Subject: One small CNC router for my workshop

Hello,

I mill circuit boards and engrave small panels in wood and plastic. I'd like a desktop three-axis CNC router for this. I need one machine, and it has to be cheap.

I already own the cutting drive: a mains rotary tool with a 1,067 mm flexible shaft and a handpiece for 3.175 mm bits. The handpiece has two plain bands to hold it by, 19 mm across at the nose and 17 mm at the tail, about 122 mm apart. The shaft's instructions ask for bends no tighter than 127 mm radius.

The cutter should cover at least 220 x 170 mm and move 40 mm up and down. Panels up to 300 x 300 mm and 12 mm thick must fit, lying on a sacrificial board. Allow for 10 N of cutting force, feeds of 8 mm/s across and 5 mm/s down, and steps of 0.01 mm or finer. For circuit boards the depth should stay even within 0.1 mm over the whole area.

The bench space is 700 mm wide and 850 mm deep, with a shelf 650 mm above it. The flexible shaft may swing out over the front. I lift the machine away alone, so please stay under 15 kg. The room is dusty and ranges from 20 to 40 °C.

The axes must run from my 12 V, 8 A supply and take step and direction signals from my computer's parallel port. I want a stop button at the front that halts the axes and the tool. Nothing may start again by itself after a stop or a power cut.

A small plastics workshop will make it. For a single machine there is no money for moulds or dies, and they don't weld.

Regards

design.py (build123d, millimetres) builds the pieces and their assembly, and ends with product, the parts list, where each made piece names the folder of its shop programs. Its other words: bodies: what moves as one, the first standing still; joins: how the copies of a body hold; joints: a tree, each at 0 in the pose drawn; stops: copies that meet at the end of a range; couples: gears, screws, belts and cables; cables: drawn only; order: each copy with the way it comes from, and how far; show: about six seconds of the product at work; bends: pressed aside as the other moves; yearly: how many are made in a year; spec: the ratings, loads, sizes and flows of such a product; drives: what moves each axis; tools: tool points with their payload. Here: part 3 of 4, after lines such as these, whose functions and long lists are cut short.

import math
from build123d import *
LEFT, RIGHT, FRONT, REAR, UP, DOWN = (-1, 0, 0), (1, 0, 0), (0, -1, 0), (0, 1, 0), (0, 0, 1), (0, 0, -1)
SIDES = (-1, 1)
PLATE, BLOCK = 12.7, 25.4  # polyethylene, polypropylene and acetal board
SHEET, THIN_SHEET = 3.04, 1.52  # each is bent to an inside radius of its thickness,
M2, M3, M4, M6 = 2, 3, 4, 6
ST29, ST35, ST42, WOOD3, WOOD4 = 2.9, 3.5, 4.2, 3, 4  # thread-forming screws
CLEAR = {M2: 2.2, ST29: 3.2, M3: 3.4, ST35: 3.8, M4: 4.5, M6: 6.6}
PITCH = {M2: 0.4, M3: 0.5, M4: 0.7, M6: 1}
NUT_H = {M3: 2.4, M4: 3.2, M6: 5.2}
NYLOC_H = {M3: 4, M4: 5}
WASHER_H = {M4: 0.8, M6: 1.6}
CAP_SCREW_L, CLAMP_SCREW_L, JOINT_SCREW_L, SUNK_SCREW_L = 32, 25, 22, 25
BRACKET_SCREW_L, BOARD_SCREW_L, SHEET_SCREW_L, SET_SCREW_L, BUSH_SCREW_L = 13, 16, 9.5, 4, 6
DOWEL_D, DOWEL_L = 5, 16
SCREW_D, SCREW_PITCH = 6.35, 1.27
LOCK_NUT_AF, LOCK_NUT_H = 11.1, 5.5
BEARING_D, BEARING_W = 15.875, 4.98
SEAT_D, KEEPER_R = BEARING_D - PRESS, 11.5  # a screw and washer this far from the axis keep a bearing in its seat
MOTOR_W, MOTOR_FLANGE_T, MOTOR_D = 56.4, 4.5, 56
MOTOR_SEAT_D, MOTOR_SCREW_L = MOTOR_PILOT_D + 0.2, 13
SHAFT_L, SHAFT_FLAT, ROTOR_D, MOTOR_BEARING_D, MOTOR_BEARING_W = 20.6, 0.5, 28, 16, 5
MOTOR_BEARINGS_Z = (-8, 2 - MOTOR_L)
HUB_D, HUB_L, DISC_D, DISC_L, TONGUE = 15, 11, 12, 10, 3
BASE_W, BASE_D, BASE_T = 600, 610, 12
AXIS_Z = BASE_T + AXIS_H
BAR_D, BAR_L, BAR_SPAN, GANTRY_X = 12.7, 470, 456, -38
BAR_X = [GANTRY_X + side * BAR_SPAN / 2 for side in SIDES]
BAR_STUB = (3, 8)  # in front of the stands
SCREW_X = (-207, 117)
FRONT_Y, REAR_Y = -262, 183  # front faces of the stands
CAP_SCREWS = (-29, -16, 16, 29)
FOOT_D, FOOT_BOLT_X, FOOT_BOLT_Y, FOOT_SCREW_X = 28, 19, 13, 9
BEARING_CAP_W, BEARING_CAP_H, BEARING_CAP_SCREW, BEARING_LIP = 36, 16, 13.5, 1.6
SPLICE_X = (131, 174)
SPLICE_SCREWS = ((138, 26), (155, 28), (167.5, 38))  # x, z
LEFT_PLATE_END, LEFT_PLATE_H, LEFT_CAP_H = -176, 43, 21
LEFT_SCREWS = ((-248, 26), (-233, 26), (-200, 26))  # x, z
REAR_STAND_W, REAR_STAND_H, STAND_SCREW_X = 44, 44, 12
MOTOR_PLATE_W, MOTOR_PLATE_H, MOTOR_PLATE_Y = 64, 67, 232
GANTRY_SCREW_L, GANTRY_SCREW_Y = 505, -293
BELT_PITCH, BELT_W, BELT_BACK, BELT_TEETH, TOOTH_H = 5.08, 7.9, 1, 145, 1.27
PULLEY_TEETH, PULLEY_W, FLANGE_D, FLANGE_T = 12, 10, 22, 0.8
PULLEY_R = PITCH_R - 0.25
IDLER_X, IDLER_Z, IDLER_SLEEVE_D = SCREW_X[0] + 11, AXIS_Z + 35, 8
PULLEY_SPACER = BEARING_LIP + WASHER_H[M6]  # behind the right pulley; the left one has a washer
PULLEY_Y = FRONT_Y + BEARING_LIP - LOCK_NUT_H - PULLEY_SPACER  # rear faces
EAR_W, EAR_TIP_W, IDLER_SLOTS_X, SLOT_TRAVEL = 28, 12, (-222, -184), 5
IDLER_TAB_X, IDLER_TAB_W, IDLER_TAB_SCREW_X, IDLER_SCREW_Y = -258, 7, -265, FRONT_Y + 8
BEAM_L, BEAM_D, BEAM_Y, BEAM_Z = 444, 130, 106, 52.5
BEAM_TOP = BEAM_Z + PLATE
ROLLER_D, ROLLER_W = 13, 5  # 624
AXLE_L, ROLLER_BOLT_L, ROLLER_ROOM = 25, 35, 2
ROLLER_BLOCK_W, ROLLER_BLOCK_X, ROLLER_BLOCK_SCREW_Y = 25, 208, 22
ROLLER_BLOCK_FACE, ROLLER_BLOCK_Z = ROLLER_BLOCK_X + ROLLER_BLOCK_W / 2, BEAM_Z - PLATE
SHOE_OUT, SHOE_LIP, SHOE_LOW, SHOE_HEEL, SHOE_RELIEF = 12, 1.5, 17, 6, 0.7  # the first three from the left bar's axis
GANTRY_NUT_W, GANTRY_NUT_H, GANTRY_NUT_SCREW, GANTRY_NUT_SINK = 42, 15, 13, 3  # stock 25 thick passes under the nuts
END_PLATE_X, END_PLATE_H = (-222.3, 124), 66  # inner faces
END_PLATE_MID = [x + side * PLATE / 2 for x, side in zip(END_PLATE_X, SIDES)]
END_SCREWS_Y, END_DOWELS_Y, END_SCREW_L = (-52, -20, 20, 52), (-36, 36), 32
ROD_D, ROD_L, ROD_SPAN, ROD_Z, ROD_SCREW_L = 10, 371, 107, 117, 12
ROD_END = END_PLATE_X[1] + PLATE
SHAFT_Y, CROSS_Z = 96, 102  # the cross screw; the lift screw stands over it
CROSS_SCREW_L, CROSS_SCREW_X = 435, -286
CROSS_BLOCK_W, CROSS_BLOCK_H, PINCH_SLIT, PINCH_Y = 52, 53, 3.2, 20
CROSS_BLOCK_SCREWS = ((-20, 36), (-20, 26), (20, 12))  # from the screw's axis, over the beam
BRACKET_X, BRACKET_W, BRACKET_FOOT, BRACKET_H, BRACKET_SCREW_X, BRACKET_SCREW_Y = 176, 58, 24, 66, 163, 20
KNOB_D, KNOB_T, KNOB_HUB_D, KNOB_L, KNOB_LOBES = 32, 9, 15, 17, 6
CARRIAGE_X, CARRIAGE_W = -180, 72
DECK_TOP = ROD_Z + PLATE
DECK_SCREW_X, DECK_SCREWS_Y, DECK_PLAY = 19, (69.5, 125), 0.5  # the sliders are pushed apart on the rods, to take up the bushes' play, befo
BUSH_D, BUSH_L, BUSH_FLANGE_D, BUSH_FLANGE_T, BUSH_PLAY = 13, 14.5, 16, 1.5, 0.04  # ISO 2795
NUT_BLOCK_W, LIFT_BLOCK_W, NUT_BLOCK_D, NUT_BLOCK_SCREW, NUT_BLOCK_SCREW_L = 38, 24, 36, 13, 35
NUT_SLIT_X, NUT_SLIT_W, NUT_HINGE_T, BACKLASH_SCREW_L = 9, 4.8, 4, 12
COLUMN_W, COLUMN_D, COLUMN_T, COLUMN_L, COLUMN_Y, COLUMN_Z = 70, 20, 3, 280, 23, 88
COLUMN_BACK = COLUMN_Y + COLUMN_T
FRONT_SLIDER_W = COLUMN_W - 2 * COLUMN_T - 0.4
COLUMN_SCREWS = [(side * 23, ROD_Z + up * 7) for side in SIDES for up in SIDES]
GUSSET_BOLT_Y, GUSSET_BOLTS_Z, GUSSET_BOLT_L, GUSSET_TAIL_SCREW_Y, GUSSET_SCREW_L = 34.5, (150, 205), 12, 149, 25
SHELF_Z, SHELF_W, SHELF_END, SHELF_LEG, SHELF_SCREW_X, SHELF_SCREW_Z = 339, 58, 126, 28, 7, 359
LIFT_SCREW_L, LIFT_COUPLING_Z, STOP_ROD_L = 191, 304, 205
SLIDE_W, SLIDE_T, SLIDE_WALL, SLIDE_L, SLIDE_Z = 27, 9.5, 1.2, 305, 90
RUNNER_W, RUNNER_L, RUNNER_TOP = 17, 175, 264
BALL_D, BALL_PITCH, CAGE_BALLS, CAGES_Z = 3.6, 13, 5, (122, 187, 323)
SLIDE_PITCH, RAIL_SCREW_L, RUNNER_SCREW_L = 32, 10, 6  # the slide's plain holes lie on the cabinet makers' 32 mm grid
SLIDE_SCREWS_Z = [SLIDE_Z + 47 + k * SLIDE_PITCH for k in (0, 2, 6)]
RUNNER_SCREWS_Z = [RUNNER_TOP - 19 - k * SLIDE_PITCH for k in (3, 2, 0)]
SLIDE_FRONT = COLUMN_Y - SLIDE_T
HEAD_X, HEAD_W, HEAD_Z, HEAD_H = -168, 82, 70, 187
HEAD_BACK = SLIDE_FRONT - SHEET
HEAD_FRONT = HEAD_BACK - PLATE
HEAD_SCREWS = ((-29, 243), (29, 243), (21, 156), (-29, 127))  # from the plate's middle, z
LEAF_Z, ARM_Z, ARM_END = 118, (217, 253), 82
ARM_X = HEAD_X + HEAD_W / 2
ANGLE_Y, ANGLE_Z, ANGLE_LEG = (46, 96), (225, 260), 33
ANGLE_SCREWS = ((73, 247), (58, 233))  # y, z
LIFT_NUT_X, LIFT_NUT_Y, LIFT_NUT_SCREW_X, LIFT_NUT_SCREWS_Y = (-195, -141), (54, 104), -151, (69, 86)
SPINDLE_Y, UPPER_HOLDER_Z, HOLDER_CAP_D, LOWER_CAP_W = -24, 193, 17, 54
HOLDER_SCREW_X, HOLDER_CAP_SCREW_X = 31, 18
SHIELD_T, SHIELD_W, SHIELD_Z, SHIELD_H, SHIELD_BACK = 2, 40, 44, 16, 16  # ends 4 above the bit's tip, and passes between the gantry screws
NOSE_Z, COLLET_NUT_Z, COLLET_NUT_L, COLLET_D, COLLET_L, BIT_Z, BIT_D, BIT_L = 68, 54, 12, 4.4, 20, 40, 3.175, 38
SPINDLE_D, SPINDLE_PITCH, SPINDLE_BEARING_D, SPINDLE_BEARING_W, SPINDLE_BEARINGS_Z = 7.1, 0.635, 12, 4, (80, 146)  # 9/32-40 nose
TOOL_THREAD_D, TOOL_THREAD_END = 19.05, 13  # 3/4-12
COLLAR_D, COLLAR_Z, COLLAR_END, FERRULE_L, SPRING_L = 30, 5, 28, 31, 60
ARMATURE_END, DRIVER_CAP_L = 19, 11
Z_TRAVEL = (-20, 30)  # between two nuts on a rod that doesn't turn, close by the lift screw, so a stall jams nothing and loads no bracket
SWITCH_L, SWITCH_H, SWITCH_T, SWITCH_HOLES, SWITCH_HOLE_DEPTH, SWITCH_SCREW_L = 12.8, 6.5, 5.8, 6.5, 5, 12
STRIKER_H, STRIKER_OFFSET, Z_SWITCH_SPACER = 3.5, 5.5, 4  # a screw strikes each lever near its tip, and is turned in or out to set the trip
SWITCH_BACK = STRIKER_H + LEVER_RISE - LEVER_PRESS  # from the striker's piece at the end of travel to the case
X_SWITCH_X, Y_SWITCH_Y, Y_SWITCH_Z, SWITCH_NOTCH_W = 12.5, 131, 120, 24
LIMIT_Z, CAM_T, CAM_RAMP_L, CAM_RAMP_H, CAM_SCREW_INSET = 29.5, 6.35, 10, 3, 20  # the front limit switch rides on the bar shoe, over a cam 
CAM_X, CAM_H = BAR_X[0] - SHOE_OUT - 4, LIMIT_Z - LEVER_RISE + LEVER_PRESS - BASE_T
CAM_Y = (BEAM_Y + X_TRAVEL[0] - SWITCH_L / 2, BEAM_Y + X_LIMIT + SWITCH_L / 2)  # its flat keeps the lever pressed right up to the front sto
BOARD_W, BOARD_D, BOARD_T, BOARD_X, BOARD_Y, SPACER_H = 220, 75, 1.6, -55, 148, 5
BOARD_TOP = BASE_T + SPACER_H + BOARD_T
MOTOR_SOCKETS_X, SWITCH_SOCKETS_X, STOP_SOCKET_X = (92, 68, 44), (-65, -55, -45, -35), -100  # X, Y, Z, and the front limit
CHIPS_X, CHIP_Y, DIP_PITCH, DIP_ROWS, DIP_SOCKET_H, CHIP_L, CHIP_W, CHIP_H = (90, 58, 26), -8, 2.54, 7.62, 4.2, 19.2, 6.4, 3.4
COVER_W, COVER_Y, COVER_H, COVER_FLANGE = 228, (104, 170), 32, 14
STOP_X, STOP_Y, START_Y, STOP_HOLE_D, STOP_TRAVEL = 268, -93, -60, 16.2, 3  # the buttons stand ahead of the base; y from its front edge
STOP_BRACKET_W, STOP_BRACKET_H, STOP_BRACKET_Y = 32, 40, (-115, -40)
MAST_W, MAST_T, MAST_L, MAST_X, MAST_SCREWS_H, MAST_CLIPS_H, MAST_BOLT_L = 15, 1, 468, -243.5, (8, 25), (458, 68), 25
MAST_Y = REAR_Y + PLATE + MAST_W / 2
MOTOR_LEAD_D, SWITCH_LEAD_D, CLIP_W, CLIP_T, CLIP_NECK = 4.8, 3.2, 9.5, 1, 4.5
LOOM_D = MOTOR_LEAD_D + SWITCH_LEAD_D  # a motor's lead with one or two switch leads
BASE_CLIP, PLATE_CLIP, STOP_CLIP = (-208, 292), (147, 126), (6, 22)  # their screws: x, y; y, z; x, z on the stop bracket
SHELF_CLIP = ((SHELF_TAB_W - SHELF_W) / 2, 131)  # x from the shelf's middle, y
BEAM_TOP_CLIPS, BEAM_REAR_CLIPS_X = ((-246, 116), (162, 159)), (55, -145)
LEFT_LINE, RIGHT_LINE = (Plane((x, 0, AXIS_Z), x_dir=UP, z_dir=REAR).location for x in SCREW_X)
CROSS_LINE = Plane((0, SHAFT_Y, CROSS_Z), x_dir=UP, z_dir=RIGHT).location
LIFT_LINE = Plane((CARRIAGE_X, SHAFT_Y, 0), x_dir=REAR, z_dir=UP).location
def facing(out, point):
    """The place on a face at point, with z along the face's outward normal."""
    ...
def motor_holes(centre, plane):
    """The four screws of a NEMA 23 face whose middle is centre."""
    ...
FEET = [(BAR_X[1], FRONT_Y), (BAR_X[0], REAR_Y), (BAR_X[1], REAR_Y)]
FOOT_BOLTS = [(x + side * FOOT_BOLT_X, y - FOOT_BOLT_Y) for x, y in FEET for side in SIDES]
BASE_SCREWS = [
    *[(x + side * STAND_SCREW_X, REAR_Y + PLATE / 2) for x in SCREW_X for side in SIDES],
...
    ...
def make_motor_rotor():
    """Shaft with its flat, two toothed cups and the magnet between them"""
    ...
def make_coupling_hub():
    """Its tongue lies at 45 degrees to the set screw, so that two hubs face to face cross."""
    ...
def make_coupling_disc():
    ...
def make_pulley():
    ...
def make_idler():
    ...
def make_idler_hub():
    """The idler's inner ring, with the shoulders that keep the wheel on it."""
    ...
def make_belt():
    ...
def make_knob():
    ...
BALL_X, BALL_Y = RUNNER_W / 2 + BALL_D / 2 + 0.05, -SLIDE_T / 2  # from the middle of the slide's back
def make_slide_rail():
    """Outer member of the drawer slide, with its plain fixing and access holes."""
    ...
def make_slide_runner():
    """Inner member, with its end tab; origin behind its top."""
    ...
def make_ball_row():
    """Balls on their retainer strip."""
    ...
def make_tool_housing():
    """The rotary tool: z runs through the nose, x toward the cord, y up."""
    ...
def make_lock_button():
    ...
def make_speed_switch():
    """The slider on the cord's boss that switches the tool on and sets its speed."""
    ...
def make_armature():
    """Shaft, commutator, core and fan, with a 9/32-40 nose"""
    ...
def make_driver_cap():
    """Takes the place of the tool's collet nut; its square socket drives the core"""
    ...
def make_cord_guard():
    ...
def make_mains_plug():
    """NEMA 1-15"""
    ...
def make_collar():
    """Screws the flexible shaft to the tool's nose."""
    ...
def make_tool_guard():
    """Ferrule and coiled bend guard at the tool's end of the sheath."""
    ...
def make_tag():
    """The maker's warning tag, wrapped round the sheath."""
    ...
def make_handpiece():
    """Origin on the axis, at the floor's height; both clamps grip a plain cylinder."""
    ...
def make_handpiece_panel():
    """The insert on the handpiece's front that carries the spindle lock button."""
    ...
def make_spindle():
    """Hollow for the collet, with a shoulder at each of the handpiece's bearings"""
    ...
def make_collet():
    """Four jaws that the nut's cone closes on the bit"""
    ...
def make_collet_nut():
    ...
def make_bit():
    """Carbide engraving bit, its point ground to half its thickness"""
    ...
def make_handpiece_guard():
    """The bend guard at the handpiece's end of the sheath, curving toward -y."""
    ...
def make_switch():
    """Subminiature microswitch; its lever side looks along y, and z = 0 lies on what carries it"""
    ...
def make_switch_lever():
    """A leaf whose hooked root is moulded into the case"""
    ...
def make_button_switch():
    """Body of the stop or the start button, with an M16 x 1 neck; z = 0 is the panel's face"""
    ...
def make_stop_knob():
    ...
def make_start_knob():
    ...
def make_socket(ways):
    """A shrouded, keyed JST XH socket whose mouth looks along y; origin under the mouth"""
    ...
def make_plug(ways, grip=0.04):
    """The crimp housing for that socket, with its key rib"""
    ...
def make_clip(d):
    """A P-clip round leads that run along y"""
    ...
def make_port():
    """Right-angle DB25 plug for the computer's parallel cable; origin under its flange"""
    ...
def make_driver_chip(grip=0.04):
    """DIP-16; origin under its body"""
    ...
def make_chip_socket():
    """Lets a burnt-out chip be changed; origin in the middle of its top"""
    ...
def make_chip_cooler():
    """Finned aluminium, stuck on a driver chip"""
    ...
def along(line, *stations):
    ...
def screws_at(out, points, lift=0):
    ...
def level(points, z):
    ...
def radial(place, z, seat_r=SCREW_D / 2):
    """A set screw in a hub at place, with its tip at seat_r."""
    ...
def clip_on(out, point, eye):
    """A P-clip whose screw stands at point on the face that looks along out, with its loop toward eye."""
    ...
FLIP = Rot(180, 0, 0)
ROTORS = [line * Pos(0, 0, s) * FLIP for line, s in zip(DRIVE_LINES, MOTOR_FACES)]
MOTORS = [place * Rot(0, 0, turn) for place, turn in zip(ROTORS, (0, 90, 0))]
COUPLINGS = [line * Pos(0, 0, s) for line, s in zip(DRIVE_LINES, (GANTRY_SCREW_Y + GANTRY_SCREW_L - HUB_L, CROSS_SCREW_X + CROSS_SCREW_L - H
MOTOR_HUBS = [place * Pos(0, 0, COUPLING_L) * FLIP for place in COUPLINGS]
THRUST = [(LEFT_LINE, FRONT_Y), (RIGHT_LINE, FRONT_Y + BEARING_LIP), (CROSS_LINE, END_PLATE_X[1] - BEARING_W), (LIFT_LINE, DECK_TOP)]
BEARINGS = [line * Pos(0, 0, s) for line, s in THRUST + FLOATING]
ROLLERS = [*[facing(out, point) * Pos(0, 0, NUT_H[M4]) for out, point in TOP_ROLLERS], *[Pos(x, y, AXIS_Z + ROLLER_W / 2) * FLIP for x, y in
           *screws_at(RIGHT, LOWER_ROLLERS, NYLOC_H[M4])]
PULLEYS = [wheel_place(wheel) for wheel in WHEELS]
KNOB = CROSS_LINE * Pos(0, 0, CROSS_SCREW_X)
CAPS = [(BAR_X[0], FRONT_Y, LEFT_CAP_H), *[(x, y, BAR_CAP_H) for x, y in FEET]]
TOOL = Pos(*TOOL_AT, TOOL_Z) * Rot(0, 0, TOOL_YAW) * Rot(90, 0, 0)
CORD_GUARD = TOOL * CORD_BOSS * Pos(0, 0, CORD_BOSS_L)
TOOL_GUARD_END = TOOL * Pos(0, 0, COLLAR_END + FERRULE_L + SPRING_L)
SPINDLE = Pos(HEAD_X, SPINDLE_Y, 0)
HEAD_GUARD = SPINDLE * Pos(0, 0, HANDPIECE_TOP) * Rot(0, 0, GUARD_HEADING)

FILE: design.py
SWITCHES = [
    Pos(SCREW_X[0] + X_SWITCH_X, REAR_Y + SWITCH_BACK, BASE_T + REAR_STAND_H) * Rot(0, 0, 180),
    Pos(END_PLATE_X[0] + BUSH_FLANGE_T - SWITCH_BACK, Y_SWITCH_Y, Y_SWITCH_Z) * Rot(0, 0, -90),
    Pos(CARRIAGE_X, COLUMN_BACK + Z_SWITCH_SPACER, Z_SWITCH_Z) * Rot(-90, 0, 0),
    Plane((BAR_X[0] - SHOE_OUT, BEAM_Y, LIMIT_Z), x_dir=REAR, z_dir=LEFT).location,
]
SWITCH_SCREWS = [place * Pos(side * SWITCH_HOLES / 2, -SWITCH_HOLE_DEPTH, SWITCH_T) for place in SWITCHES for side in SIDES]
MOTOR_SOCKETS, SWITCH_SOCKETS, (STOP_SOCKET,) = (
    [Pos(BOARD_X + x, BOARD_Y + BOARD_D / 2, BOARD_TOP) for x in row] for row in (MOTOR_SOCKETS_X, SWITCH_SOCKETS_X, [STOP_SOCKET_X]))
CHIPS = [Pos(BOARD_X + x, BOARD_Y + CHIP_Y, BOARD_TOP + DIP_SOCKET_H) for x in CHIPS_X]
STOP, START = BUTTONS = [Pos(STOP_X, y - BASE_D / 2, STOP_BRACKET_H) for y in (STOP_Y, START_Y)]
MAINS_PLUG_AT = (BASE_W / 2 + 12, -BASE_D / 2 - 10, 0)
KEEPERS = [*[facing(FRONT, (x, REAR_Y, AXIS_Z - KEEPER_R)) for x in SCREW_X], facing(RIGHT, (END_PLATE_X[0], SHAFT_Y, CROSS_Z - KEEPER_R)), *screws_at(FRONT, LEFT_KEEPERS)]
CLIPS = {  # place and bore
    "base": (clip_on(UP, (*BASE_CLIP, BASE_T), LEFT), SWITCH_LEAD_D),
    "stop bracket": (clip_on(REAR, (STOP_X + STOP_CLIP[0], STOP_BRACKET_Y[1] - BASE_D / 2, STOP_CLIP[1]), RIGHT), SWITCH_LEAD_D),
    "beam left": (clip_on(UP, (*BEAM_TOP_CLIPS[0], BEAM_TOP), LEFT), SWITCH_LEAD_D),
    "beam right": (clip_on(UP, (*BEAM_TOP_CLIPS[1], BEAM_TOP), REAR), MOTOR_LEAD_D),
    **{f"beam rear {n}": (clip_on(REAR, (x, BEAM_Y + BEAM_D / 2, BEAM_Z + PLATE / 2), DOWN), MOTOR_LEAD_D) for n, x in enumerate(BEAM_REAR_CLIPS_X, 1)},
    "end plate": (clip_on(LEFT, (END_PLATE_X[0] - PLATE, *PLATE_CLIP), REAR), LOOM_D),
    "shelf": (clip_on(UP, (CARRIAGE_X + SHELF_CLIP[0], SHELF_CLIP[1], SHELF_Z), REAR), LOOM_D),
    **{f"mast {name} {end}": (clip_on((side, 0, 0), (MAST_X + side * MAST_W / 2, MAST_Y, BASE_T + height), REAR), LOOM_D)
       for end, height in zip(("top", "foot"), MAST_CLIPS_H) for name, side in zip(("left", "right"), SIDES)},
}
CLIP_HEADS = [place * Pos(0, 0, 2 * CLIP_T) for place, _ in CLIPS.values()]

if __name__ == "__main__":
    bar, bar_cap_piece, rear_stand, rear_foot, screw_stand = make_guide_bar(), make_bar_cap(), make_rear_bar_stand(), make_rear_foot(), make_rear_screw_stand()
    gantry_nut, cross_rod, bush, ball_row = make_gantry_nut(), make_cross_rod(), make_bush(), make_ball_row()
    motor_front, stator, motor_rear, rotor = make_motor_front(), make_motor_stator(), make_motor_rear(), make_motor_rotor()
    motor_bearing, spindle_bearing = make_ring(SCREW_D + 0.04, MOTOR_BEARING_D, MOTOR_BEARING_W), make_ring(SPINDLE_D + 0.04, SPINDLE_BEARING_D, SPINDLE_BEARING_W)
    hub, disc, pulley, gantry_screw = make_coupling_hub(), make_coupling_disc(), make_pulley(), shaft(SCREW_D, GANTRY_SCREW_L)
    inner, outer = make_inner_ring(SCREW_D, 9.2, BEARING_W), make_outer_ring(9.2, BEARING_D, BEARING_W)
    roller_inner, roller = make_inner_ring(M4, 6.9, ROLLER_W), make_outer_ring(6.9, ROLLER_D, ROLLER_W)
    lock_nut, nut3, nut4, nut6 = make_nut(SCREW_D, LOCK_NUT_AF, LOCK_NUT_H), make_nut(M3, 5.5, NUT_H[M3]), make_nut(M4, 7, NUT_H[M4]), make_nut(M6, 10, NUT_H[M6])
    nyloc3, nyloc4, roller_bolt, switch_spacer = make_nyloc(M3, 5.5), make_nyloc(M4, 7), make_roller_bolt(), make_ring(CLEAR[M2], 4.5, Z_SWITCH_SPACER)
    washer4, washer6, spacer = make_ring(4.3, 9, WASHER_H[M4]), make_ring(6.4, 12, WASHER_H[M6]), make_ring(CLEAR[ST29], 6, SPACER_H)
    cap_screw, clamp_screw, splice_screw, board_screw, sheet_screw = (make_pan_screw(ST29, n, True) for n in (CAP_SCREW_L, CLAMP_SCREW_L, JOINT_SCREW_L, BOARD_SCREW_L, SHEET_SCREW_L))
    end_screw, gusset_screw, joint_screw, bracket_screw = (make_pan_screw(ST35, n, True) for n in (END_SCREW_L, GUSSET_SCREW_L, JOINT_SCREW_L, BRACKET_SCREW_L))
    rail_screw, runner_screw, button_switch, ring_nut = make_button_screw(RAIL_SCREW_L), make_button_screw(RUNNER_SCREW_L), make_button_switch(), make_nut(16, 19, 4)
    base_screw, holder_screw = (make_sunk_screw(d, SUNK_SCREW_L, True) for d in (WOOD4, WOOD3))
    long_bolt, short_bolt, shelf_screw = make_sunk_screw(M6, 45), make_sunk_screw(M6, 35), make_sunk_screw(M3, 12)
    motor_screw, switch_screw, bush_screw = make_pan_screw(ST42, MOTOR_SCREW_L, True), make_pan_screw(M2, SWITCH_SCREW_L), make_set_screw(BUSH_SCREW_L)
    m3 = {n: make_pan_screw(M3, n) for n in (ROD_SCREW_L, 16, 20, MAST_BOLT_L)}
    m4 = {n: make_pan_screw(M4, n) for n in (GUSSET_BOLT_L, 16, AXLE_L, NUT_BLOCK_SCREW_L)}
    set_screw, dowel, switch, lever = make_set_screw(SET_SCREW_L), shaft(DOWEL_D, DOWEL_L), make_switch(), make_switch_lever()
    motor_socket, motor_plug, switch_socket, switch_plug = make_socket(6), make_plug(6), make_socket(2), make_plug(2)
    chip_socket, chip, cooler = make_chip_socket(), make_driver_chip(), make_chip_cooler()
    motor_screws = [[place * Pos(point) * Pos(0, 0, -MOTOR_FLANGE_T) * FLIP for point in motor_holes((0, 0), Plane.XY)] for place in ROTORS]
    clips = [place * make_clip(d) for place, d in CLIPS.values()]
    sliders = list(zip((FRONT_SLIDER_W, CARRIAGE_W), BUSHES_Y))
    rail_screws = [(CARRIAGE_X, COLUMN_Y, z) for z in SLIDE_SCREWS_Z]
    stop_nuts = [(UP, DECK_TOP + PLATE), (DOWN, ANGLE_Z[1] + Z_TRAVEL[0]), (UP, ANGLE_Z[1] + PLATE + Z_TRAVEL[1])]
    lift_nut_screws = [(LIFT_NUT_SCREW_X, y) for y in LIFT_NUT_SCREWS_Y]
    angle_screws = [(ARM_X, y, z) for y, z in ANGLE_SCREWS]
    shelf_screws = [(CARRIAGE_X + side * SHELF_SCREW_X, COLUMN_Y, SHELF_SCREW_Z) for side in SIDES]
    idler_screws = [*[(x, IDLER_SCREW_Y, BASE_T + LEFT_PLATE_H) for x in IDLER_SLOTS_X], (IDLER_TAB_SCREW_X, IDLER_SCREW_Y, AXIS_Z + LEFT_CAP_H)]

    assembly = Compound(children=[
        make_base(),  # Base-1
        *[facing(REAR, (x, FRONT_Y - stub, AXIS_Z)) * bar for x, stub in zip(BAR_X, BAR_STUB)],  # Guide bar
        Pos(BAR_X[0], FRONT_Y, BASE_T) * make_left_front_plate(),  # Left front plate-1
        Pos(BAR_X[0], FRONT_Y, AXIS_Z) * make_left_bar_cap(),  # Left bar cap-1
        Pos(SCREW_X[0], FRONT_Y + PLATE, BASE_T) * make_left_bearing_block(),  # Left bearing block-1
        Pos(*FEET[0], BASE_T) * make_front_bar_stand(),  # Front bar stand-1
        Pos(*FEET[0], AXIS_Z) * make_wide_bar_cap(),  # Wide bar cap-1
        Pos(*FEET[0], BASE_T) * make_front_foot(),  # Front foot-1
        *[Pos(x, y, BASE_T) * rear_stand for x, y in FEET[1:]],  # Rear bar stand
        *[Pos(x, y, AXIS_Z) * bar_cap_piece for x, y in FEET[1:]],  # Bar cap
        *[Pos(x, y, BASE_T) * rear_foot for x, y in FEET[1:]],  # Rear foot
        Pos(SCREW_X[1], FRONT_Y, BASE_T) * make_bearing_stand(),  # Bearing stand-1
        Pos(SCREW_X[1], FRONT_Y, AXIS_Z) * make_bearing_cap(),  # Bearing cap-1
        Pos(SPLICE_X[0], FRONT_Y + PLATE, BASE_T) * make_splice_plate(),  # Splice plate-1
        *[Pos(x, REAR_Y, BASE_T) * screw_stand for x in SCREW_X],  # Rear screw stand
        Pos(SCREW_X[1], MOTOR_PLATE_Y, BASE_T) * make_motor_plate(),  # Motor plate-1
        Pos(IDLER_X, FRONT_Y, BASE_T + LEFT_PLATE_H) * make_idler_bracket(),  # Idler bracket-1

        Pos(GANTRY_X, BEAM_Y, BEAM_Z) * make_beam(),  # Beam-1
        Pos(GANTRY_X - ROLLER_BLOCK_X, BEAM_Y, BEAM_Z) * Rot(0, 0, 180) * make_roller_block(),  # Roller block-1
        Pos(BAR_X[0], BEAM_Y, AXIS_Z) * make_bar_shoe(),  # Bar shoe-1
        Pos(GANTRY_X + ROLLER_BLOCK_FACE, BEAM_Y, BEAM_Z) * make_right_roller_block(),  # Right roller block-1
        *[Pos(x, BEAM_Y, BEAM_Z) * gantry_nut for x in SCREW_X],  # Gantry nut

        Pos(END_PLATE_MID[0], BEAM_Y, BEAM_TOP) * make_left_end_plate(),  # Left end plate-1
        Pos(END_PLATE_MID[1], BEAM_Y, BEAM_TOP) * make_right_end_plate(),  # Right end plate-1
        Pos(END_PLATE_X[1], SHAFT_Y, BEAM_TOP) * make_cross_bearing_block(),  # Cross bearing block-1
        *[facing(LEFT, (ROD_END, y, ROD_Z)) * cross_rod for y in RODS_Y],  # Cross rod
        Pos(BRACKET_X, SHAFT_Y, BEAM_TOP) * make_motor_bracket(),  # Motor bracket-1

        Pos(CARRIAGE_X, BUSHES_Y[0], ROD_Z) * make_front_slider(),  # Front slider-1
        Pos(CARRIAGE_X, BUSHES_Y[1], ROD_Z) * make_rear_slider(),  # Rear slider-1
        Pos(CARRIAGE_X, SHAFT_Y, ROD_Z) * make_deck(),  # Deck-1
        Pos(CARRIAGE_X, SHAFT_Y, ROD_Z) * make_cross_nut(),  # Cross nut-1
        Pos(CARRIAGE_X, SHAFT_Y, DECK_TOP) * make_lift_bearing_block(),  # Lift bearing block-1
        Pos(CARRIAGE_X, COLUMN_Y, COLUMN_Z) * make_column(),  # Column-1
        Pos(GUSSET_X, 0, DECK_TOP) * make_gusset(),  # Gusset-1
        Pos(*STOP_ROD_AT, DECK_TOP + PLATE - NUT_BLOCK_SCREW_L + STOP_ROD_L) * make_stop_rod(),  # Stop rod-1
        Pos(CARRIAGE_X, SHAFT_Y, SHELF_Z) * make_motor_shelf(),  # Motor shelf-1
        *[facing((side, 0, 0), (CARRIAGE_X + side * w / 2, y, ROD_Z)) * bush for w, y in sliders for side in SIDES],  # Bush
        Pos(CARRIAGE_X, COLUMN_Y, SLIDE_Z) * make_slide_rail(),  # Slide rail-1
        *[Pos(CARRIAGE_X + side * BALL_X, COLUMN_Y + BALL_Y, z) * ball_row for z in CAGES_Z for side in SIDES],  # Ball row
        Pos(CARRIAGE_X, COLUMN_Y, RUNNER_TOP) * make_slide_runner(),  # Slide runner-1

        Pos(HEAD_X, HEAD_BACK, LEAF_Z) * make_head_bracket(),  # Head bracket-1
        Pos(ARM_X, ANGLE_Y[0], ANGLE_Z[1]) * make_nut_angle(),  # Nut angle-1
        Pos(CARRIAGE_X, SHAFT_Y, ANGLE_Z[1]) * make_lift_nut(),  # Lift nut-1
        Pos(HEAD_X, HEAD_BACK, HEAD_Z) * make_head_plate(),  # Head plate-1
        SPINDLE * Pos(0, 0, HEAD_Z) * make_lower_holder(),  # Lower holder-1
        SPINDLE * Pos(0, 0, HEAD_Z) * make_lower_holder_cap(),  # Lower holder cap-1
        SPINDLE * Pos(0, 0, SHIELD_Z) * make_bit_shield(),  # Bit shield-1
        SPINDLE * Pos(0, 0, UPPER_HOLDER_Z) * make_upper_holder(),  # Upper holder-1
        SPINDLE * Pos(0, 0, UPPER_HOLDER_Z) * make_upper_holder_cap(),  # Upper holder cap-1

        *[place * motor_front for place in MOTORS],  # Motor front
        *[place * stator for place in MOTORS],  # Motor stator
        *[place * motor_rear for place in MOTORS],  # Motor rear
        *[place * rotor for place in ROTORS],  # Motor rotor
        *[place * Pos(0, 0, z) * motor_bearing for place in MOTORS for z in MOTOR_BEARINGS_Z],  # Motor bearing
        *[place * hub for place in COUPLINGS + MOTOR_HUBS],  # Coupling hub
        *[place * Pos(0, 0, HUB_L) * disc for place in COUPLINGS],  # Coupling disc
        *[line * Pos(0, 0, GANTRY_SCREW_Y) * gantry_screw for line in (LEFT_LINE, RIGHT_LINE)],  # Gantry screw
        CROSS_LINE * Pos(0, 0, CROSS_SCREW_X) * shaft(SCREW_D, CROSS_SCREW_L),  # Cross screw-1
        LIFT_LINE * Pos(0, 0, LIFT_COUPLING_Z + HUB_L - LIFT_SCREW_L) * shaft(SCREW_D, LIFT_SCREW_L),  # Lift screw-1
        *[place * inner for place in BEARINGS],  # Bearing inner
        *[place * outer for place in BEARINGS],  # Bearing outer
        *[place * lock_nut for line, s in THRUST for place in along(line, s - LOCK_NUT_H, s + BEARING_W)],  # Lock nut
        *[place * Pos(0, 0, -LOCK_NUT_H) * lock_nut for place in PULLEYS[:2]],  # Lock nut
        KNOB * Pos(0, 0, KNOB_L) * lock_nut,  # Lock nut
        *[place * roller_inner for place in ROLLERS],  # Roller inner
        *[place * roller for place in ROLLERS],  # Roller
        *[place * pulley for place in PULLEYS[:2]],  # Pulley
        PULLEYS[1] * Pos(0, 0, PULLEY_W) * make_ring(SCREW_D + 0.15, 10, PULLEY_SPACER),  # Pulley spacer-1
        PULLEYS[2] * make_idler(),  # Idler-1
        PULLEYS[2] * make_idler_hub(),  # Idler hub-1
        Pos(0, PULLEY_Y - PULLEY_W / 2, 0) * make_belt(),  # Belt-1
        KNOB * make_knob(),  # Knob-1

        TOOL * make_tool_housing(),  # Tool housing-1
        TOOL * make_armature(),  # Armature-1
        TOOL * make_lock_button(),  # Lock button-1
        TOOL * make_speed_switch(),  # Speed switch-1
        CORD_GUARD * make_cord_guard(),  # Cord guard-1
        Pos(MAINS_PLUG_AT) * make_mains_plug(),  # Mains plug-1
        TOOL * Pos(0, 0, ARMATURE_END - DRIVER_CAP_L / 2) * make_driver_cap(),  # Driver cap-1
        TOOL * make_collar(),  # Collar-1
        TOOL * make_tool_guard(),  # Tool guard-1
        TOOL_GUARD_END * Pos(0, 0, 8) * make_tag(),  # Tag-1
        SPINDLE * make_handpiece(),  # Handpiece-1
        SPINDLE * make_handpiece_panel(),  # Handpiece panel-1
        HEAD_GUARD * make_handpiece_guard(),  # Handpiece guard-1
        SPINDLE * make_spindle(),  # Spindle-1
        *[SPINDLE * Pos(0, 0, z) * spindle_bearing for z in SPINDLE_BEARINGS_Z],  # Spindle bearing
        SPINDLE * Pos(0, 0, COLLET_NUT_Z) * make_collet(),  # Collet-1
        SPINDLE * Pos(0, 0, COLLET_NUT_Z) * make_collet_nut(),  # Collet nut-1
        SPINDLE * Pos(0, 0, BIT_Z) * make_bit(),  # Bit-1

        Pos(BOARD_X, BOARD_Y, BASE_T + SPACER_H) * make_driver_board(),  # Driver board-1
        Pos(BOARD_X, BOARD_Y + BOARD_D / 2, BOARD_TOP) * make_port(),  # Parallel port-1
        *[place * chip_socket for place in CHIPS],  # Chip socket
        *[place * chip for place in CHIPS],  # Driver chip
        *[place * Pos(0, 0, CHIP_H) * cooler for place in CHIPS],  # Chip cooler
        *[Pos(x, y, BASE_T) * spacer for x, y in BOARD_SCREWS],  # Spacer
        Pos(BOARD_X, COVER_Y[0], BASE_T) * make_board_cover(),  # Board cover-1
        Pos(STOP_X, -BASE_D / 2, 0) * make_stop_bracket(),  # Stop bracket-1
        STOP * button_switch,  # Stop switch-1
        STOP * make_stop_knob(),  # Stop knob-1
        START * button_switch,  # Start switch-1
        START * make_start_knob(),  # Start knob-1
        *[place * Pos(0, 0, -THIN_SHEET) * FLIP * ring_nut for place in BUTTONS],  # Ring nut
        Pos(CAM_X, CAM_Y[0], BASE_T) * make_limit_cam(),  # Limit cam-1
        Pos(MAST_X, MAST_Y, BASE_T) * make_mast(),  # Mast-1
        *[place * switch for place in SWITCHES],  # Home switch
        *[place * lever for place in SWITCHES],  # Switch lever
        *[place * Pos(0, 0, -SWITCH_T - Z_SWITCH_SPACER) * switch_spacer for place in SWITCH_SCREWS[4:6]],  # Switch spacer
        *clips[:3],  # Switch lead clip
        *clips[3:6],  # Motor lead clip
        *clips[6:],  # Loom clip
        *[place * motor_socket for place in MOTOR_SOCKETS],  # Motor socket
        *[place * motor_plug for place in MOTOR_SOCKETS],  # Motor plug
        *[place * switch_socket for place in SWITCH_SOCKETS],  # Switch socket
        *[place * switch_plug for place in SWITCH_SOCKETS],  # Switch plug
        STOP_SOCKET * make_socket(3),  # Stop socket-1
        STOP_SOCKET * make_plug(3),  # Stop plug-1

        *[Pos(x + u, y + PLATE / 2, AXIS_Z + height) * cap_screw for x, y, height in CAPS for u in CAP_SCREWS],  # Cap screw
        *[place * base_screw for place in screws_at(DOWN, BASE_SCREWS)],  # Base screw
        *[place * long_bolt for place in screws_at(DOWN, FOOT_BOLTS[:2])],  # Long foot bolt
        *[place * short_bolt for place in screws_at(DOWN, FOOT_BOLTS[2:])],  # Foot bolt
        *[Pos(x, y, BASE_T + PLATE) * washer6 for x, y in FOOT_BOLTS],  # Washer M6
        PULLEYS[0] * Pos(0, 0, PULLEY_W) * washer6,  # Washer M6
        *[Pos(x, y, BASE_T + PLATE + WASHER_H[M6]) * nut6 for x, y in FOOT_BOLTS],  # Nut M6
        *[facing(REAR, (x + side * FOOT_SCREW_X, y + PLATE, BASE_T + PLATE / 2)) * joint_screw for x, y in FEET for side in SIDES],  # Joint screw
        *[place * joint_screw for place in screws_at(DOWN, level(ROLLER_BLOCK_SCREWS, ROLLER_BLOCK_Z))],  # Joint screw
        *[place * joint_screw for place in screws_at(DOWN, level(GANTRY_NUT_SCREWS, BEAM_Z - GANTRY_NUT_H + GANTRY_NUT_SINK))],  # Joint screw
        *[Pos(CARRIAGE_X + DECK_SCREW_X, y, DECK_TOP) * joint_screw for y in DECK_SCREWS_Y],  # Joint screw
        *[place * joint_screw for place in screws_at(DOWN, level(SHOE_SCREWS, AXIS_Z - SHOE_LOW))],  # Joint screw
        *[Pos(x, y, DECK_TOP + SHEET) * gusset_screw for x, y in GUSSET_SCREWS[:2]],  # Gusset screw
        *[place * end_screw for place in screws_at(DOWN, level(END_SCREWS, BEAM_Z), WASHER_H[M4])],  # End screw
        *[facing(FRONT, (x, FRONT_Y, z)) * splice_screw for x, z in LEFT_SCREWS + SPLICE_SCREWS],  # Splice screw
        *[facing(RIGHT, (ROD_END, SHAFT_Y + y, BEAM_TOP + z)) * splice_screw for y, z in CROSS_BLOCK_SCREWS],  # Splice screw
        *[Pos(SCREW_X[1] + side * BEARING_CAP_SCREW, FRONT_Y + PLATE / 2, AXIS_Z + BEARING_CAP_H) * clamp_screw for side in SIDES],  # Clamp screw
        Pos(END_PLATE_X[1] - PLATE / 2, SHAFT_Y + PINCH_Y, BEAM_TOP + CROSS_BLOCK_H) * clamp_screw,  # Clamp screw
        *[SPINDLE * facing(FRONT, (side * HOLDER_CAP_SCREW_X, -HOLDER_CAP_D, z + PLATE / 2)) * clamp_screw for z in (HEAD_Z, UPPER_HOLDER_Z) for side in SIDES],  # Clamp screw
        *[Pos(x, y, BEAM_TOP + SHEET) * bracket_screw for x, y in BRACKET_SCREWS],  # Bracket screw
        *[facing(FRONT, (CARRIAGE_X + x, COLUMN_Y, z)) * bracket_screw for x, z in COLUMN_SCREWS],  # Bracket screw
        *[place * Pos(0, 0, WASHER_H[M4]) * bracket_screw for place in KEEPERS],  # Bracket screw
        Pos(*GUSSET_SCREWS[2], DECK_TOP + SHEET) * bracket_screw,  # Bracket screw
        *[facing(REAR, (MAST_X, REAR_Y + PLATE + MAST_T, BASE_T + z)) * bracket_screw for z in MAST_SCREWS_H],  # Bracket screw
        *[place * sheet_screw for place in screws_at(UP, level(SHEET_SCREWS, BASE_T) + idler_screws, THIN_SHEET)],  # Sheet screw
        *[place * sheet_screw for place in CLIP_HEADS[:7]],  # Sheet screw
        *[SPINDLE * Pos(0, 0, HEAD_Z) * place * sheet_screw for place in screws_at(FRONT, SHIELD_SCREWS, SHIELD_T)],  # Sheet screw
        *[facing(out, point) * Pos(0, 0, STRIKER_H - 2.4) * sheet_screw for out, point in ((REAR, X_STRIKER), (LEFT, Y_STRIKER))],  # Striker screw
        *[place * motor_screw for place in motor_screws[0]],  # Motor screw
        *[Pos(x, y, BOARD_TOP) * board_screw for x, y in BOARD_SCREWS],  # Board screw
        *[place * board_screw for place in screws_at(FRONT, STOP_SCREWS, THIN_SHEET)],  # Board screw
        *[facing(REAR, (HEAD_X + x, HEAD_BACK, z)) * holder_screw for x, z in HOLDER_SCREWS],  # Holder screw
        *[place * holder_screw for place in screws_at(DOWN, CAM_SCREWS)],  # Cam screw
        *[Pos(x, y, BEAM_TOP - DOWEL_L / 2) * dowel for x, y in END_DOWELS],  # Dowel
        *[facing(FRONT, (HEAD_X + x, HEAD_FRONT, z)) * m3[16] for x, z in HEAD_SCREWS],  # Screw M3x16
        *[place * Pos(0, 0, ROLLER_W) * m4[AXLE_L] for place in ROLLERS[:4]],  # Screw M4x25
        *[place * m4[AXLE_L] for place in (*motor_screws[1], PULLEYS[2] * Pos(0, 0, -0.6) * FLIP)],  # Screw M4x25
        *[place * Pos(0, 0, ROLLER_W) * m4[AXLE_L] for place in ROLLERS[6:]],  # Screw M4x25
        *[place * Pos(0, 0, ROLLER_W) * roller_bolt for place in ROLLERS[4:6]],  # Roller bolt
        *[place * roller_bolt for place in screws_at(DOWN, level(DRAW_BOLTS, ROLLER_BLOCK_Z), WASHER_H[M4])],  # Roller bolt
        Pos(CARRIAGE_X, SHAFT_Y + NUT_BLOCK_SCREW, DECK_TOP + PLATE) * m4[NUT_BLOCK_SCREW_L],  # Screw M4x35-1
        *[place * m4[GUSSET_BOLT_L] for place in screws_at(LEFT, GUSSET_BOLTS, SHEET)],  # Screw M4x12
        *[place * m4[16] for place in motor_screws[2]],  # Screw M4x16
        *[facing(out, point) * nut4 for out, point in TOP_ROLLERS],  # Nut M4
        *[Pos(x, y, BEAM_TOP + WASHER_H[M4]) * nyloc4 for x, y in ROLLER_BOLTS],  # Nyloc M4
        *[place * Pos(0, 0, -MOTOR_FLANGE_T - SHEET) * FLIP * nyloc4 for place in motor_screws[1] + motor_screws[2]],  # Nyloc M4
        facing(REAR, (IDLER_X, FRONT_Y + THIN_SHEET, IDLER_Z)) * nyloc4,  # Nyloc M4
        *[place * nyloc4 for place in screws_at(RIGHT, LOWER_ROLLERS) + screws_at(RIGHT, GUSSET_BOLTS, COLUMN_T) + screws_at(REAR, rail_screws, COLUMN_T)],  # Nyloc M4
        *[facing(out, (*STOP_ROD_AT, z)) * nyloc4 for out, z in stop_nuts],  # Nyloc M4
        *[Pos(x, y, AXIS_Z + ROLLER_W / 2) * washer4 for x, y in SIDE_ROLLERS],  # Washer M4
        *[place * washer4 for place in screws_at(DOWN, level(DRAW_BOLTS, ROLLER_BLOCK_Z)) + screws_at(UP, level(ROLLER_BOLTS, BEAM_TOP))],  # Washer M4
        *[place * washer4 for place in screws_at(DOWN, level(END_SCREWS, BEAM_Z)) + KEEPERS + screws_at(DOWN, level(HEEL_SCREWS, BEAM_Z))],  # Washer M4
        *[place * rail_screw for place in screws_at(FRONT, rail_screws, SLIDE_WALL)],  # Rail screw
        *[facing(REAR, (CARRIAGE_X, SLIDE_FRONT + SLIDE_WALL, z)) * runner_screw for z in RUNNER_SCREWS_Z],  # Runner screw
        *[Pos(x, y, ROD_Z + ROD_D / 2 + ROD_SCREW_L) * m3[ROD_SCREW_L] for x in END_PLATE_MID for y in RODS_Y],  # Screw M3x12
        *[place * m3[ROD_SCREW_L] for place in screws_at(RIGHT, angle_screws, SHEET) + CLIP_HEADS[7:8]],  # Screw M3x12
        *[place * m3[MAST_BOLT_L] for place in CLIP_HEADS[8::2]],  # Screw M3x25
        *[Pos(x, y, ANGLE_Z[1] + PLATE) * m3[20] for x, y in lift_nut_screws],  # Screw M3x20
        facing(DOWN, (*Z_STRIKER, ANGLE_Z[1] + PLATE + STRIKER_H - 20)) * m3[20],  # Screw M3x20
        facing(DOWN, (*Z_STRIKER, ANGLE_Z[1])) * nut3,  # Nut M3-1
        *[place * shelf_screw for place in screws_at(FRONT, shelf_screws)],  # Shelf screw
        *[place * nyloc3 for place in screws_at(REAR, shelf_screws, COLUMN_T + SHEET)],  # Nyloc M3
        *[place * nyloc3 for place in screws_at(LEFT, angle_screws, SHEET) + screws_at(DOWN, level(lift_nut_screws, ANGLE_Z[1]), SHEET)],  # Nyloc M3
        *[place * nyloc3 for place in (CLIPS["shelf"][0] * Pos(0, 0, -SHEET) * FLIP, *CLIP_HEADS[9::2])],  # Nyloc M3
        *[place * switch_screw for place in SWITCH_SCREWS],  # Screw M2x12
        *[facing(DOWN, (CARRIAGE_X + side * (w - BUSH_L) / 2, y, ROD_Z - BUSH_D / 2 - BUSH_SCREW_L)) * bush_screw for w, y in sliders for side in SIDES],  # Bush screw
        facing(RIGHT, (CARRIAGE_X + NUT_SLIT_X - NUT_SLIT_W / 2 + BACKLASH_SCREW_L, SHAFT_Y + NUT_BLOCK_SCREW, CROSS_Z)) * make_set_screw(BACKLASH_SCREW_L),  # Backlash screw-1
        *[radial(place, HUB_L / 2) * set_screw for place in COUPLINGS],  # Set screw
        *[radial(place, HUB_L / 2, SCREW_D / 2 - SHAFT_FLAT) * set_screw for place in MOTOR_HUBS],  # Set screw
        *[radial(place, PULLEY_W / 2) * set_screw for place in PULLEYS[:2]],  # Set screw
        radial(KNOB, (KNOB_T + KNOB_L) / 2) * set_screw,  # Set screw
    ])


# ---------------------------------------------------------------- product


def copies(name, *numbers):
    return [f"{name}-{n}" for n in numbers or (1,)]


def run(name, first, last):
    return copies(name, *range(first, last + 1))


def one(*names):
    return [f"{name}-1" for name in names]


def made(name, material="HDPE", finish="#f2f1ee plastic"):
    return {name: {"folder": name.lower().replace(" ", "_"), "material": material, "finish": finish}}


def part(bought, finish, material, grams=None, **more):
    return {"bought": bought, "finish": finish, "material": material, **({"grams": grams} if grams else {}), **more}


def thread(male, d, pitch, start, end):
    return {"male": male, "d": d, "pitch": pitch, "from": list(start), "to": list(end)}


def unc(male, length):
    return thread(male, SCREW_D, SCREW_PITCH, (0, 0, 0), (0, 0, length))


def nose_thread(male, start, end):
    return thread(male, SPINDLE_D, SPINDLE_PITCH, (0, 0, start), (0, 0, end))


def grub(outside_r, z):
    return thread(False, M3, PITCH[M3], (outside_r, 0, z), (SCREW_D / 2, 0, z))


def put(names, way, travel=40, **more):
    return {"put": [names] if isinstance(names, str) else list(names), "from": list(way), "travel": travel, **more}


def first(*names):
    return {"put": list(names)}


def group(name, *steps):
    return {"group": name, "steps": list(steps)}


def point_of(place, *local):
    return [round(v, 2) for v in (place * Pos(*local or (0, 0, 0))).position]


def way_of(place, local=UP):
    return [round(v, 4) for v in (place * Pos(local)).position - place.position]


def hinge(name, on, place):
    return {"name": name, "type": "hinge", "on": on, "moves": name, "at": point_of(place), "axis": way_of(place)}


def bearing(n):
    return copies("Bearing inner", n) + copies("Bearing outer", n)


def motor(n):
    return [f"Motor {name}-{n}" for name in ("front", "stator", "rear")] + run("Motor bearing", 2 * n - 1, 2 * n) + copies("Motor rotor", n)


def coupling(n):
    return copies("Coupling hub", n, n + 3) + copies("Coupling disc", n)


def home_switch(n):
    return copies("Home switch", n) + copies("Switch lever", n)


STEPPER = "unipolar stepper motor NEMA 23, 1.8 deg, 0.8 A 12 ohm 17 mH, 0.5 N m"
COUPLING, DRAWER_SLIDE = "Oldham coupling 15 x 32, bores 6.35", "ball-bearing drawer slide 27 x 305"
ROTARY_TOOL, FLEX_SHAFT = "rotary tool 120 V 130 W, universal motor 8000-30000 rpm, double insulated, with switch", "flexible shaft 1067 with handpiece and 3.175 collet"
IDLER, MICROSWITCH = "toothed idler XL 12 with ball bearing", "lever microswitch 30 V 1 A"
STOP_BUTTON, START_BUTTON = "latching stop button 16 mm, 1 NC 24 V 5 A", "momentary push button 16 mm, 1 NO 24 V 3 A"
WHITE_PIECES = ("Left front plate", "Left bar cap", "Left bearing block", "Front bar stand", "Wide bar cap", "Front foot", "Rear bar stand", "Bar cap", "Rear foot",
                "Bearing stand", "Bearing cap", "Splice plate", "Rear screw stand", "Beam", "Roller block", "Left end plate", "Right end plate",
                "Cross bearing block", "Front slider", "Rear slider", "Deck", "Lift bearing block", "Head plate", "Lower holder", "Lower holder cap", "Upper holder",
                "Upper holder cap", "Right roller block", "Limit cam")

STANDARD = {
    "Cap screw": "TAPPING 2.9x32", "Clamp screw": "TAPPING 2.9x25", "Splice screw": "TAPPING 2.9x22", "Board screw": "TAPPING 2.9x16", "Sheet screw": "TAPPING 2.9x9.5",
    "Striker screw": "TAPPING 2.9x9.5", "Motor screw": "TAPPING 4.2x13", "End screw": "TAPPING 3.5x32",
    "Joint screw": "TAPPING 3.5x22", "Bracket screw": "TAPPING 3.5x13", "Gusset screw": "TAPPING 3.5x25", "Base screw": "WOOD 4x25", "Holder screw": "WOOD 3x25", "Cam screw": "WOOD 3x25",
    "Runner screw": "ISO7380 M4x6", "Stop rod": "ROD M4x205", "Backlash screw": "ISO4026 M3x12",
    "Long foot bolt": "ISO10642 M6x45", "Foot bolt": "ISO10642 M6x35", "Shelf screw": "ISO10642 M3x12", "Roller bolt": "ISO4762 M4x35",
    "Set screw": "ISO4026 M3x4", "Bush screw": "ISO4026 M3x6", "Nyloc M3": "ISO10511 M3", "Nyloc M4": "ISO10511 M4",
    **{f"Screw {size}": f"ISO7045 {size}" for size in ("M2x12", "M3x12", "M3x16", "M3x20", "M3x25", "M4x12", "M4x16", "M4x25", "M4x35")},
    **{f"Nut {size}": f"ISO4032 {size}" for size in ("M3", "M4", "M6")}, **{f"Washer {size}": f"ISO7089 {size}" for size in ("M4", "M6")},
}
PIECES = {
    **made("Base", "plywood", "#d29a6c plywood"),
    **{key: value for name in WHITE_PIECES for key, value in made(name).items()},
    **made("Motor plate", "PP"),  # the X motor runs too hot for polyethylene
    **made("Bit shield", "polycarbonate (PC)", "#dbe6ea plastic"),
    **made("Gantry nut", "acetal (POM)"), **made("Cross nut", "acetal (POM)"), **made("Lift nut", "acetal (POM)"), **made("Bar shoe", "acetal (POM)"),
    **made("Guide bar", "hardened shaft steel", "steel"), **made("Cross rod", "hardened shaft steel", "polished steel"),
    **made("Column", "aluminium 6063-T6", "aluminium"), **made("Mast", "aluminium 6063-T6", "aluminium"),
    **made("Gusset", "aluminium 5052-H32", "aluminium"), **made("Motor shelf", "aluminium 5052-H32", "aluminium"),
    **made("Motor bracket", "aluminium 5052-H32", "aluminium"), **made("Nut angle", "aluminium 5052-H32", "aluminium"),
    **made("Board cover", "aluminium 5052-H32", "aluminium"), **made("Stop bracket", "aluminium 5052-H32", "aluminium"),
    **made("Head bracket", "mild steel S235", "zinc steel"), **made("Idler bracket", "structural steel S355", "#6a6a66 steel"),
    **made("Driver board", "FR4", "green"),
    **{name: {"bought": size, "finish": "zinc steel"} for name, size in STANDARD.items()},
    "Rail screw": {"bought": "ISO7380 M4x10", "finish": "blackened steel"}, "Dowel": {"bought": "ISO2338 5x16"}, "Roller inner": {"bought": "BEARING 624"}, "Roller": {"bought": "BEARING 624"},
    "Motor front": part(STEPPER, "aluminium", "aluminium", 80), "Motor stator": part(STEPPER, "#6f7173 paint", "steel", 300),
    "Motor rear": part(STEPPER, "aluminium", "aluminium", 55), "Motor rotor": part(STEPPER, "steel", "steel", 105), "Motor bearing": part(STEPPER, "steel", "steel"),
    "Coupling hub": part(COUPLING, "#dedcc0 plastic", "PA6", threads=[grub(HUB_D / 2, HUB_L / 2)]), "Coupling disc": part(COUPLING, "dark grey plastic", "acetal (POM)"),
    **{name: part(f"threaded rod 1/4-20 x {length}", "zinc steel", "steel", threads=[unc(True, length)])
       for name, length in (("Gantry screw", GANTRY_SCREW_L), ("Cross screw", CROSS_SCREW_L), ("Lift screw", LIFT_SCREW_L))},
    "Lock nut": part("hex nut 1/4-20", "zinc steel", "steel", threads=[unc(False, LOCK_NUT_H)]),
    **{name: part("ball bearing R4ZZ 6.35 x 15.875 x 4.98", "steel", "steel") for name in ("Bearing inner", "Bearing outer")},
    "Bush": part("sintered bronze flanged bush 10 x 13 x 16", "bronze", "sintered bronze"),
    "Pulley": part("timing pulley XL 12, bore 6.35", "black plastic", "PA6-GF30", threads=[grub(PULLEY_R - TOOTH_H, PULLEY_W / 2)]),
    "Pulley spacer": part("steel spacer 6.5 x 10 x 3.2", "zinc steel", "steel"),
    "Idler": part(IDLER, "black plastic", "PA6-GF30"), "Idler hub": part(IDLER, "steel", "steel"),
    "Belt": part("timing belt 290XL031", "black rubber", "rubber CR"),
    "Knob": part("star knob 32, tapped 1/4-20", "black plastic", "bakelite", threads=[unc(False, KNOB_L), grub(KNOB_HUB_D / 2, (KNOB_T + KNOB_L) / 2)]),
    "Slide rail": part(DRAWER_SLIDE, "blackened steel", "steel"), "Slide runner": part(DRAWER_SLIDE, "zinc steel", "steel"), "Ball row": part(DRAWER_SLIDE, "chrome", "steel"),
    "Tool housing": part(ROTARY_TOOL, "#8b8a86 plastic", "PA6-GF30", 370, threads=[thread(True, TOOL_THREAD_D, 2.117, (0, 0, COLLAR_Z), (0, 0, TOOL_THREAD_END))]),
    "Armature": part(ROTARY_TOOL, "steel", "steel", 170, threads=[nose_thread(True, TOOL_THREAD_END, ARMATURE_END)]),
    "Lock button": part(ROTARY_TOOL, "black plastic", "PA6"), "Speed switch": part(ROTARY_TOOL, "black plastic", "PA6"), "Cord guard": part(ROTARY_TOOL, "black rubber", "PVC"),
    "Mains plug": part("mains plug NEMA 1-15", "black plastic", "PVC"),  # comes moulded on the rotary tool's cord
    "Collar": part(FLEX_SHAFT, "black plastic", "PA6-GF30", threads=[thread(False, TOOL_THREAD_D, 2.117, (0, 0, COLLAR_Z), (0, 0, TOOL_THREAD_END))]),
    "Tool guard": part(FLEX_SHAFT, "chrome", "steel", 45), "Handpiece guard": part(FLEX_SHAFT, "steel", "steel", 20),
    "Handpiece": part(FLEX_SHAFT, "#8b8a86 plastic", "PA6-GF30", 45), "Handpiece panel": part(FLEX_SHAFT, "black plastic", "PA6"),
    "Spindle": part(FLEX_SHAFT, "steel", "steel", threads=[nose_thread(True, COLLET_NUT_Z + 5, NOSE_Z + 2)]), "Spindle bearing": part(FLEX_SHAFT, "steel", "steel"),
    "Driver cap": part("driver cap 9/32-40 with square socket", "blackened steel", "steel", threads=[nose_thread(False, 0, DRIVER_CAP_L / 2)]),
    "Collet": part("spring collet 3.175", "steel", "spring steel", flexible=True),
    "Collet nut": part("collet nut 9/32-40", "blackened steel", "steel", threads=[nose_thread(False, 4, COLLET_NUT_L)]),
    "Tag": part("warning tag", "white plastic", "PP", flexible=True),
    "Bit": part("carbide engraving bit 3.175 x 38, 30 deg", "steel", "steel"),
    "Spacer": part("nylon spacer 3.2 x 6 x 5", "white plastic", "PA6"), "Switch spacer": part("nylon spacer 2.2 x 4.5 x 4", "white plastic", "PA6"),
    **{name: part(f"nylon P-clip {d:g}", "white plastic", "PA6") for name, d in (("Motor lead clip", MOTOR_LEAD_D), ("Switch lead clip", SWITCH_LEAD_D), ("Loom clip", LOOM_D))},
    "Stop switch": part(STOP_BUTTON, "black plastic", "PA6", threads=[thread(True, 16, 1, (0, 0, 0), (0, 0, -12))]), "Stop knob": part(STOP_BUTTON, "red plastic", "PA6"),
    "Start switch": part(START_BUTTON, "black plastic", "PA6", threads=[thread(True, 16, 1, (0, 0, 0), (0, 0, -12))]), "Start knob": part(START_BUTTON, "green plastic", "PA6"),
    "Ring nut": part("panel nut M16 x 1", "black plastic", "PA6", threads=[thread(False, 16, 1, (0, 0, 0), (0, 0, 4))]),
    "Home switch": part(MICROSWITCH, "black plastic", "PBT-GF30"), "Switch lever": part(MICROSWITCH, "stainless steel", "stainless spring steel 301", flexible=True),
    "Motor socket": part("socket JST S6B-XH-A 3 A", "white plastic", "PA6"), "Motor plug": part("plug JST XHP-6 3 A", "white plastic", "PA6"),
    "Switch socket": part("socket JST S2B-XH-A 3 A", "white plastic", "PA6"), "Switch plug": part("plug JST XHP-2 3 A", "white plastic", "PA6"),
    "Chip socket": part("IC socket DIP-16", "black plastic", "PBT-GF30"), "Chip cooler": part("heat sink for DIP-16, 30 K/W", "black paint", "aluminium"),
    "Driver chip": part("unipolar stepper translator and driver UCN5804B, 35 V 1.25 A", "black plastic", "epoxy", 1),
    "Parallel port": part("D-sub connector DB25, right angle", "zinc steel", "PBT-GF30"),
    "Stop socket": part("socket JST S3B-XH-A 3 A", "white plastic", "PA6"), "Stop plug": part("plug JST XHP-3 3 A", "white plastic", "PA6"),
}
for name, start, end in (("Gantry nut", (0, -BLOCK / 2, AXIS_Z - BEAM_Z), (0, BLOCK / 2, AXIS_Z - BEAM_Z)), ("Lift nut", (0, 0, 0), (0, 0, PLATE)),
                         ("Cross nut", (-NUT_BLOCK_W / 2, 0, CROSS_Z - ROD_Z), (NUT_BLOCK_W / 2, 0, CROSS_Z - ROD_Z))):
    PIECES[name]["threads"] = [thread(False, SCREW_D, SCREW_PITCH, start, end)]
PIECES["Lift nut"]["threads"].append(thread(False, M3, PITCH[M3], mouth := Vector(Z_STRIKER) - (CARRIAGE_X, SHAFT_Y), mouth + (0, 0, PLATE)))
PIECES["Cross nut"]["threads"] += [thread(False, M4, PITCH[M4], (0, side * NUT_BLOCK_SCREW, 0), (0, side * NUT_BLOCK_SCREW, 2 * PLATE - NUT_BLOCK_SCREW_L)) for side in SIDES]
PIECES["Right roller block"]["threads"] = [
    thread(False, M4, PITCH[M4], mouth := Vector(0, y - BEAM_Y, z - BEAM_Z), mouth - (AXLE_L - ROLLER_W - NYLOC_H[M4], 0, 0)) for _, y, z in LOWER_ROLLERS]
PIECES["Beam"]["threads"] = [
    thread(False, M4, PITCH[M4], mouth := Vector(point) - (GANTRY_X, BEAM_Y, BEAM_Z), mouth - Vector(out) * (AXLE_L - ROLLER_W - NUT_H[M4])) for out, point in TOP_ROLLERS]

BODIES = {
    "frame": one("Base"),
    "gantry": [*one("Beam", "Left end plate", "Right end plate", "Cross bearing block", "Motor bracket", "Roller block", "Right roller block", "Bar shoe"), *run("Gantry nut", 1, 2),
               *run("Cross rod", 1, 2), *motor(2)[:-1], *copies("Bearing outer", 3, 7), *run("Roller inner", 1, 8), *home_switch(2), *home_switch(4), *run("Joint screw", 7, 14),
               *run("Joint screw", 17, 18), *run("Splice screw", 7, 9), "Clamp screw-3", *copies("Bracket screw", 1, 2, 9), *run("Dowel", 1, 4), *run("Screw M4x25", 1, 8),
               *run("Screw M4x25", 10, 11), *run("Roller bolt", 1, 4), *run("Nut M4", 1, 4), *run("Nyloc M4", 1, 8), *run("Nyloc M4", 14, 15), *run("End screw", 1, 8),
               *run("Washer M4", 1, 16), *copies("Washer M4", 19, 22, 23), *run("Screw M3x12", 1, 4), *copies("Screw M2x12", 3, 4, 7, 8), "Striker screw-1",
               "Switch lead clip-3", *run("Motor lead clip", 1, 3), "Loom clip-1", *run("Sheet screw", 10, 14)],
    "carriage": [*one("Deck", "Front slider", "Rear slider", "Cross nut", "Lift bearing block", "Column", "Gusset", "Motor shelf", "Slide rail", "Stop rod", "Backlash screw", "Screw M4x35"),
                 *run("Bush", 1, 4), *motor(3)[:-1], "Bearing outer-4", *home_switch(3), *run("Joint screw", 15, 16), *run("Gusset screw", 1, 2), *run("Bracket screw", 3, 6),
                 "Bracket screw-12", *run("Screw M4x12", 1, 2), *run("Screw M4x16", 1, 4), *run("Nyloc M4", 9, 12), *run("Nyloc M4", 16, 23), *run("Rail screw", 1, 3),
                 *run("Shelf screw", 1, 2), *copies("Nyloc M3", 1, 2, 7), *run("Screw M2x12", 5, 6), *run("Switch spacer", 1, 2), *run("Bush screw", 1, 4), "Striker screw-2",
                 "Loom clip-2", "Screw M3x12-7", *run("Ball row", 1, 6)],  # the slide's balls travel half as far as the head
    "head": [*one("Head plate", "Head bracket", "Slide runner", "Nut angle", "Lift nut", "Lower holder", "Lower holder cap", "Upper holder", "Upper holder cap", "Handpiece",
                  "Handpiece panel", "Handpiece guard"), *run("Clamp screw", 4, 7), *run("Holder screw", 1, 4), *run("Screw M3x16", 1, 4), *run("Runner screw", 1, 3), *run("Spindle bearing", 1, 2),
             *run("Screw M3x12", 5, 6), *run("Screw M3x20", 1, 3), *run("Nyloc M3", 3, 6), "Nut M3-1", "Bit shield-1", *run("Sheet screw", 15, 16)],
    "right screw": ["Gantry screw-2", "Motor rotor-1", *coupling(1), "Pulley-2", "Pulley spacer-1", *copies("Bearing inner", 2, 6), *copies("Lock nut", 3, 4, 10), *copies("Set screw", 1, 4, 8)],
    "left screw": ["Gantry screw-1", "Pulley-1", "Washer M6-7", *copies("Bearing inner", 1, 5), *copies("Lock nut", 1, 2, 9), "Set screw-7"],
    "cross screw": ["Cross screw-1", "Motor rotor-2", *coupling(2), "Knob-1", *copies("Bearing inner", 3, 7), *copies("Lock nut", 5, 6, 11), *copies("Set screw", 2, 5, 9)],
    "lift screw": ["Lift screw-1", "Motor rotor-3", *coupling(3), "Bearing inner-4", *copies("Lock nut", 7, 8), *copies("Set screw", 3, 6)],
    "idler": one("Idler"), "armature": one("Armature", "Driver cap"), "spindle": one("Spindle", "Collet", "Collet nut", "Bit"),
    "stop button": one("Stop knob"), "start button": one("Start knob"),
    **{f"roller {n}": copies("Roller", n) for n in range(1, 9)},
}
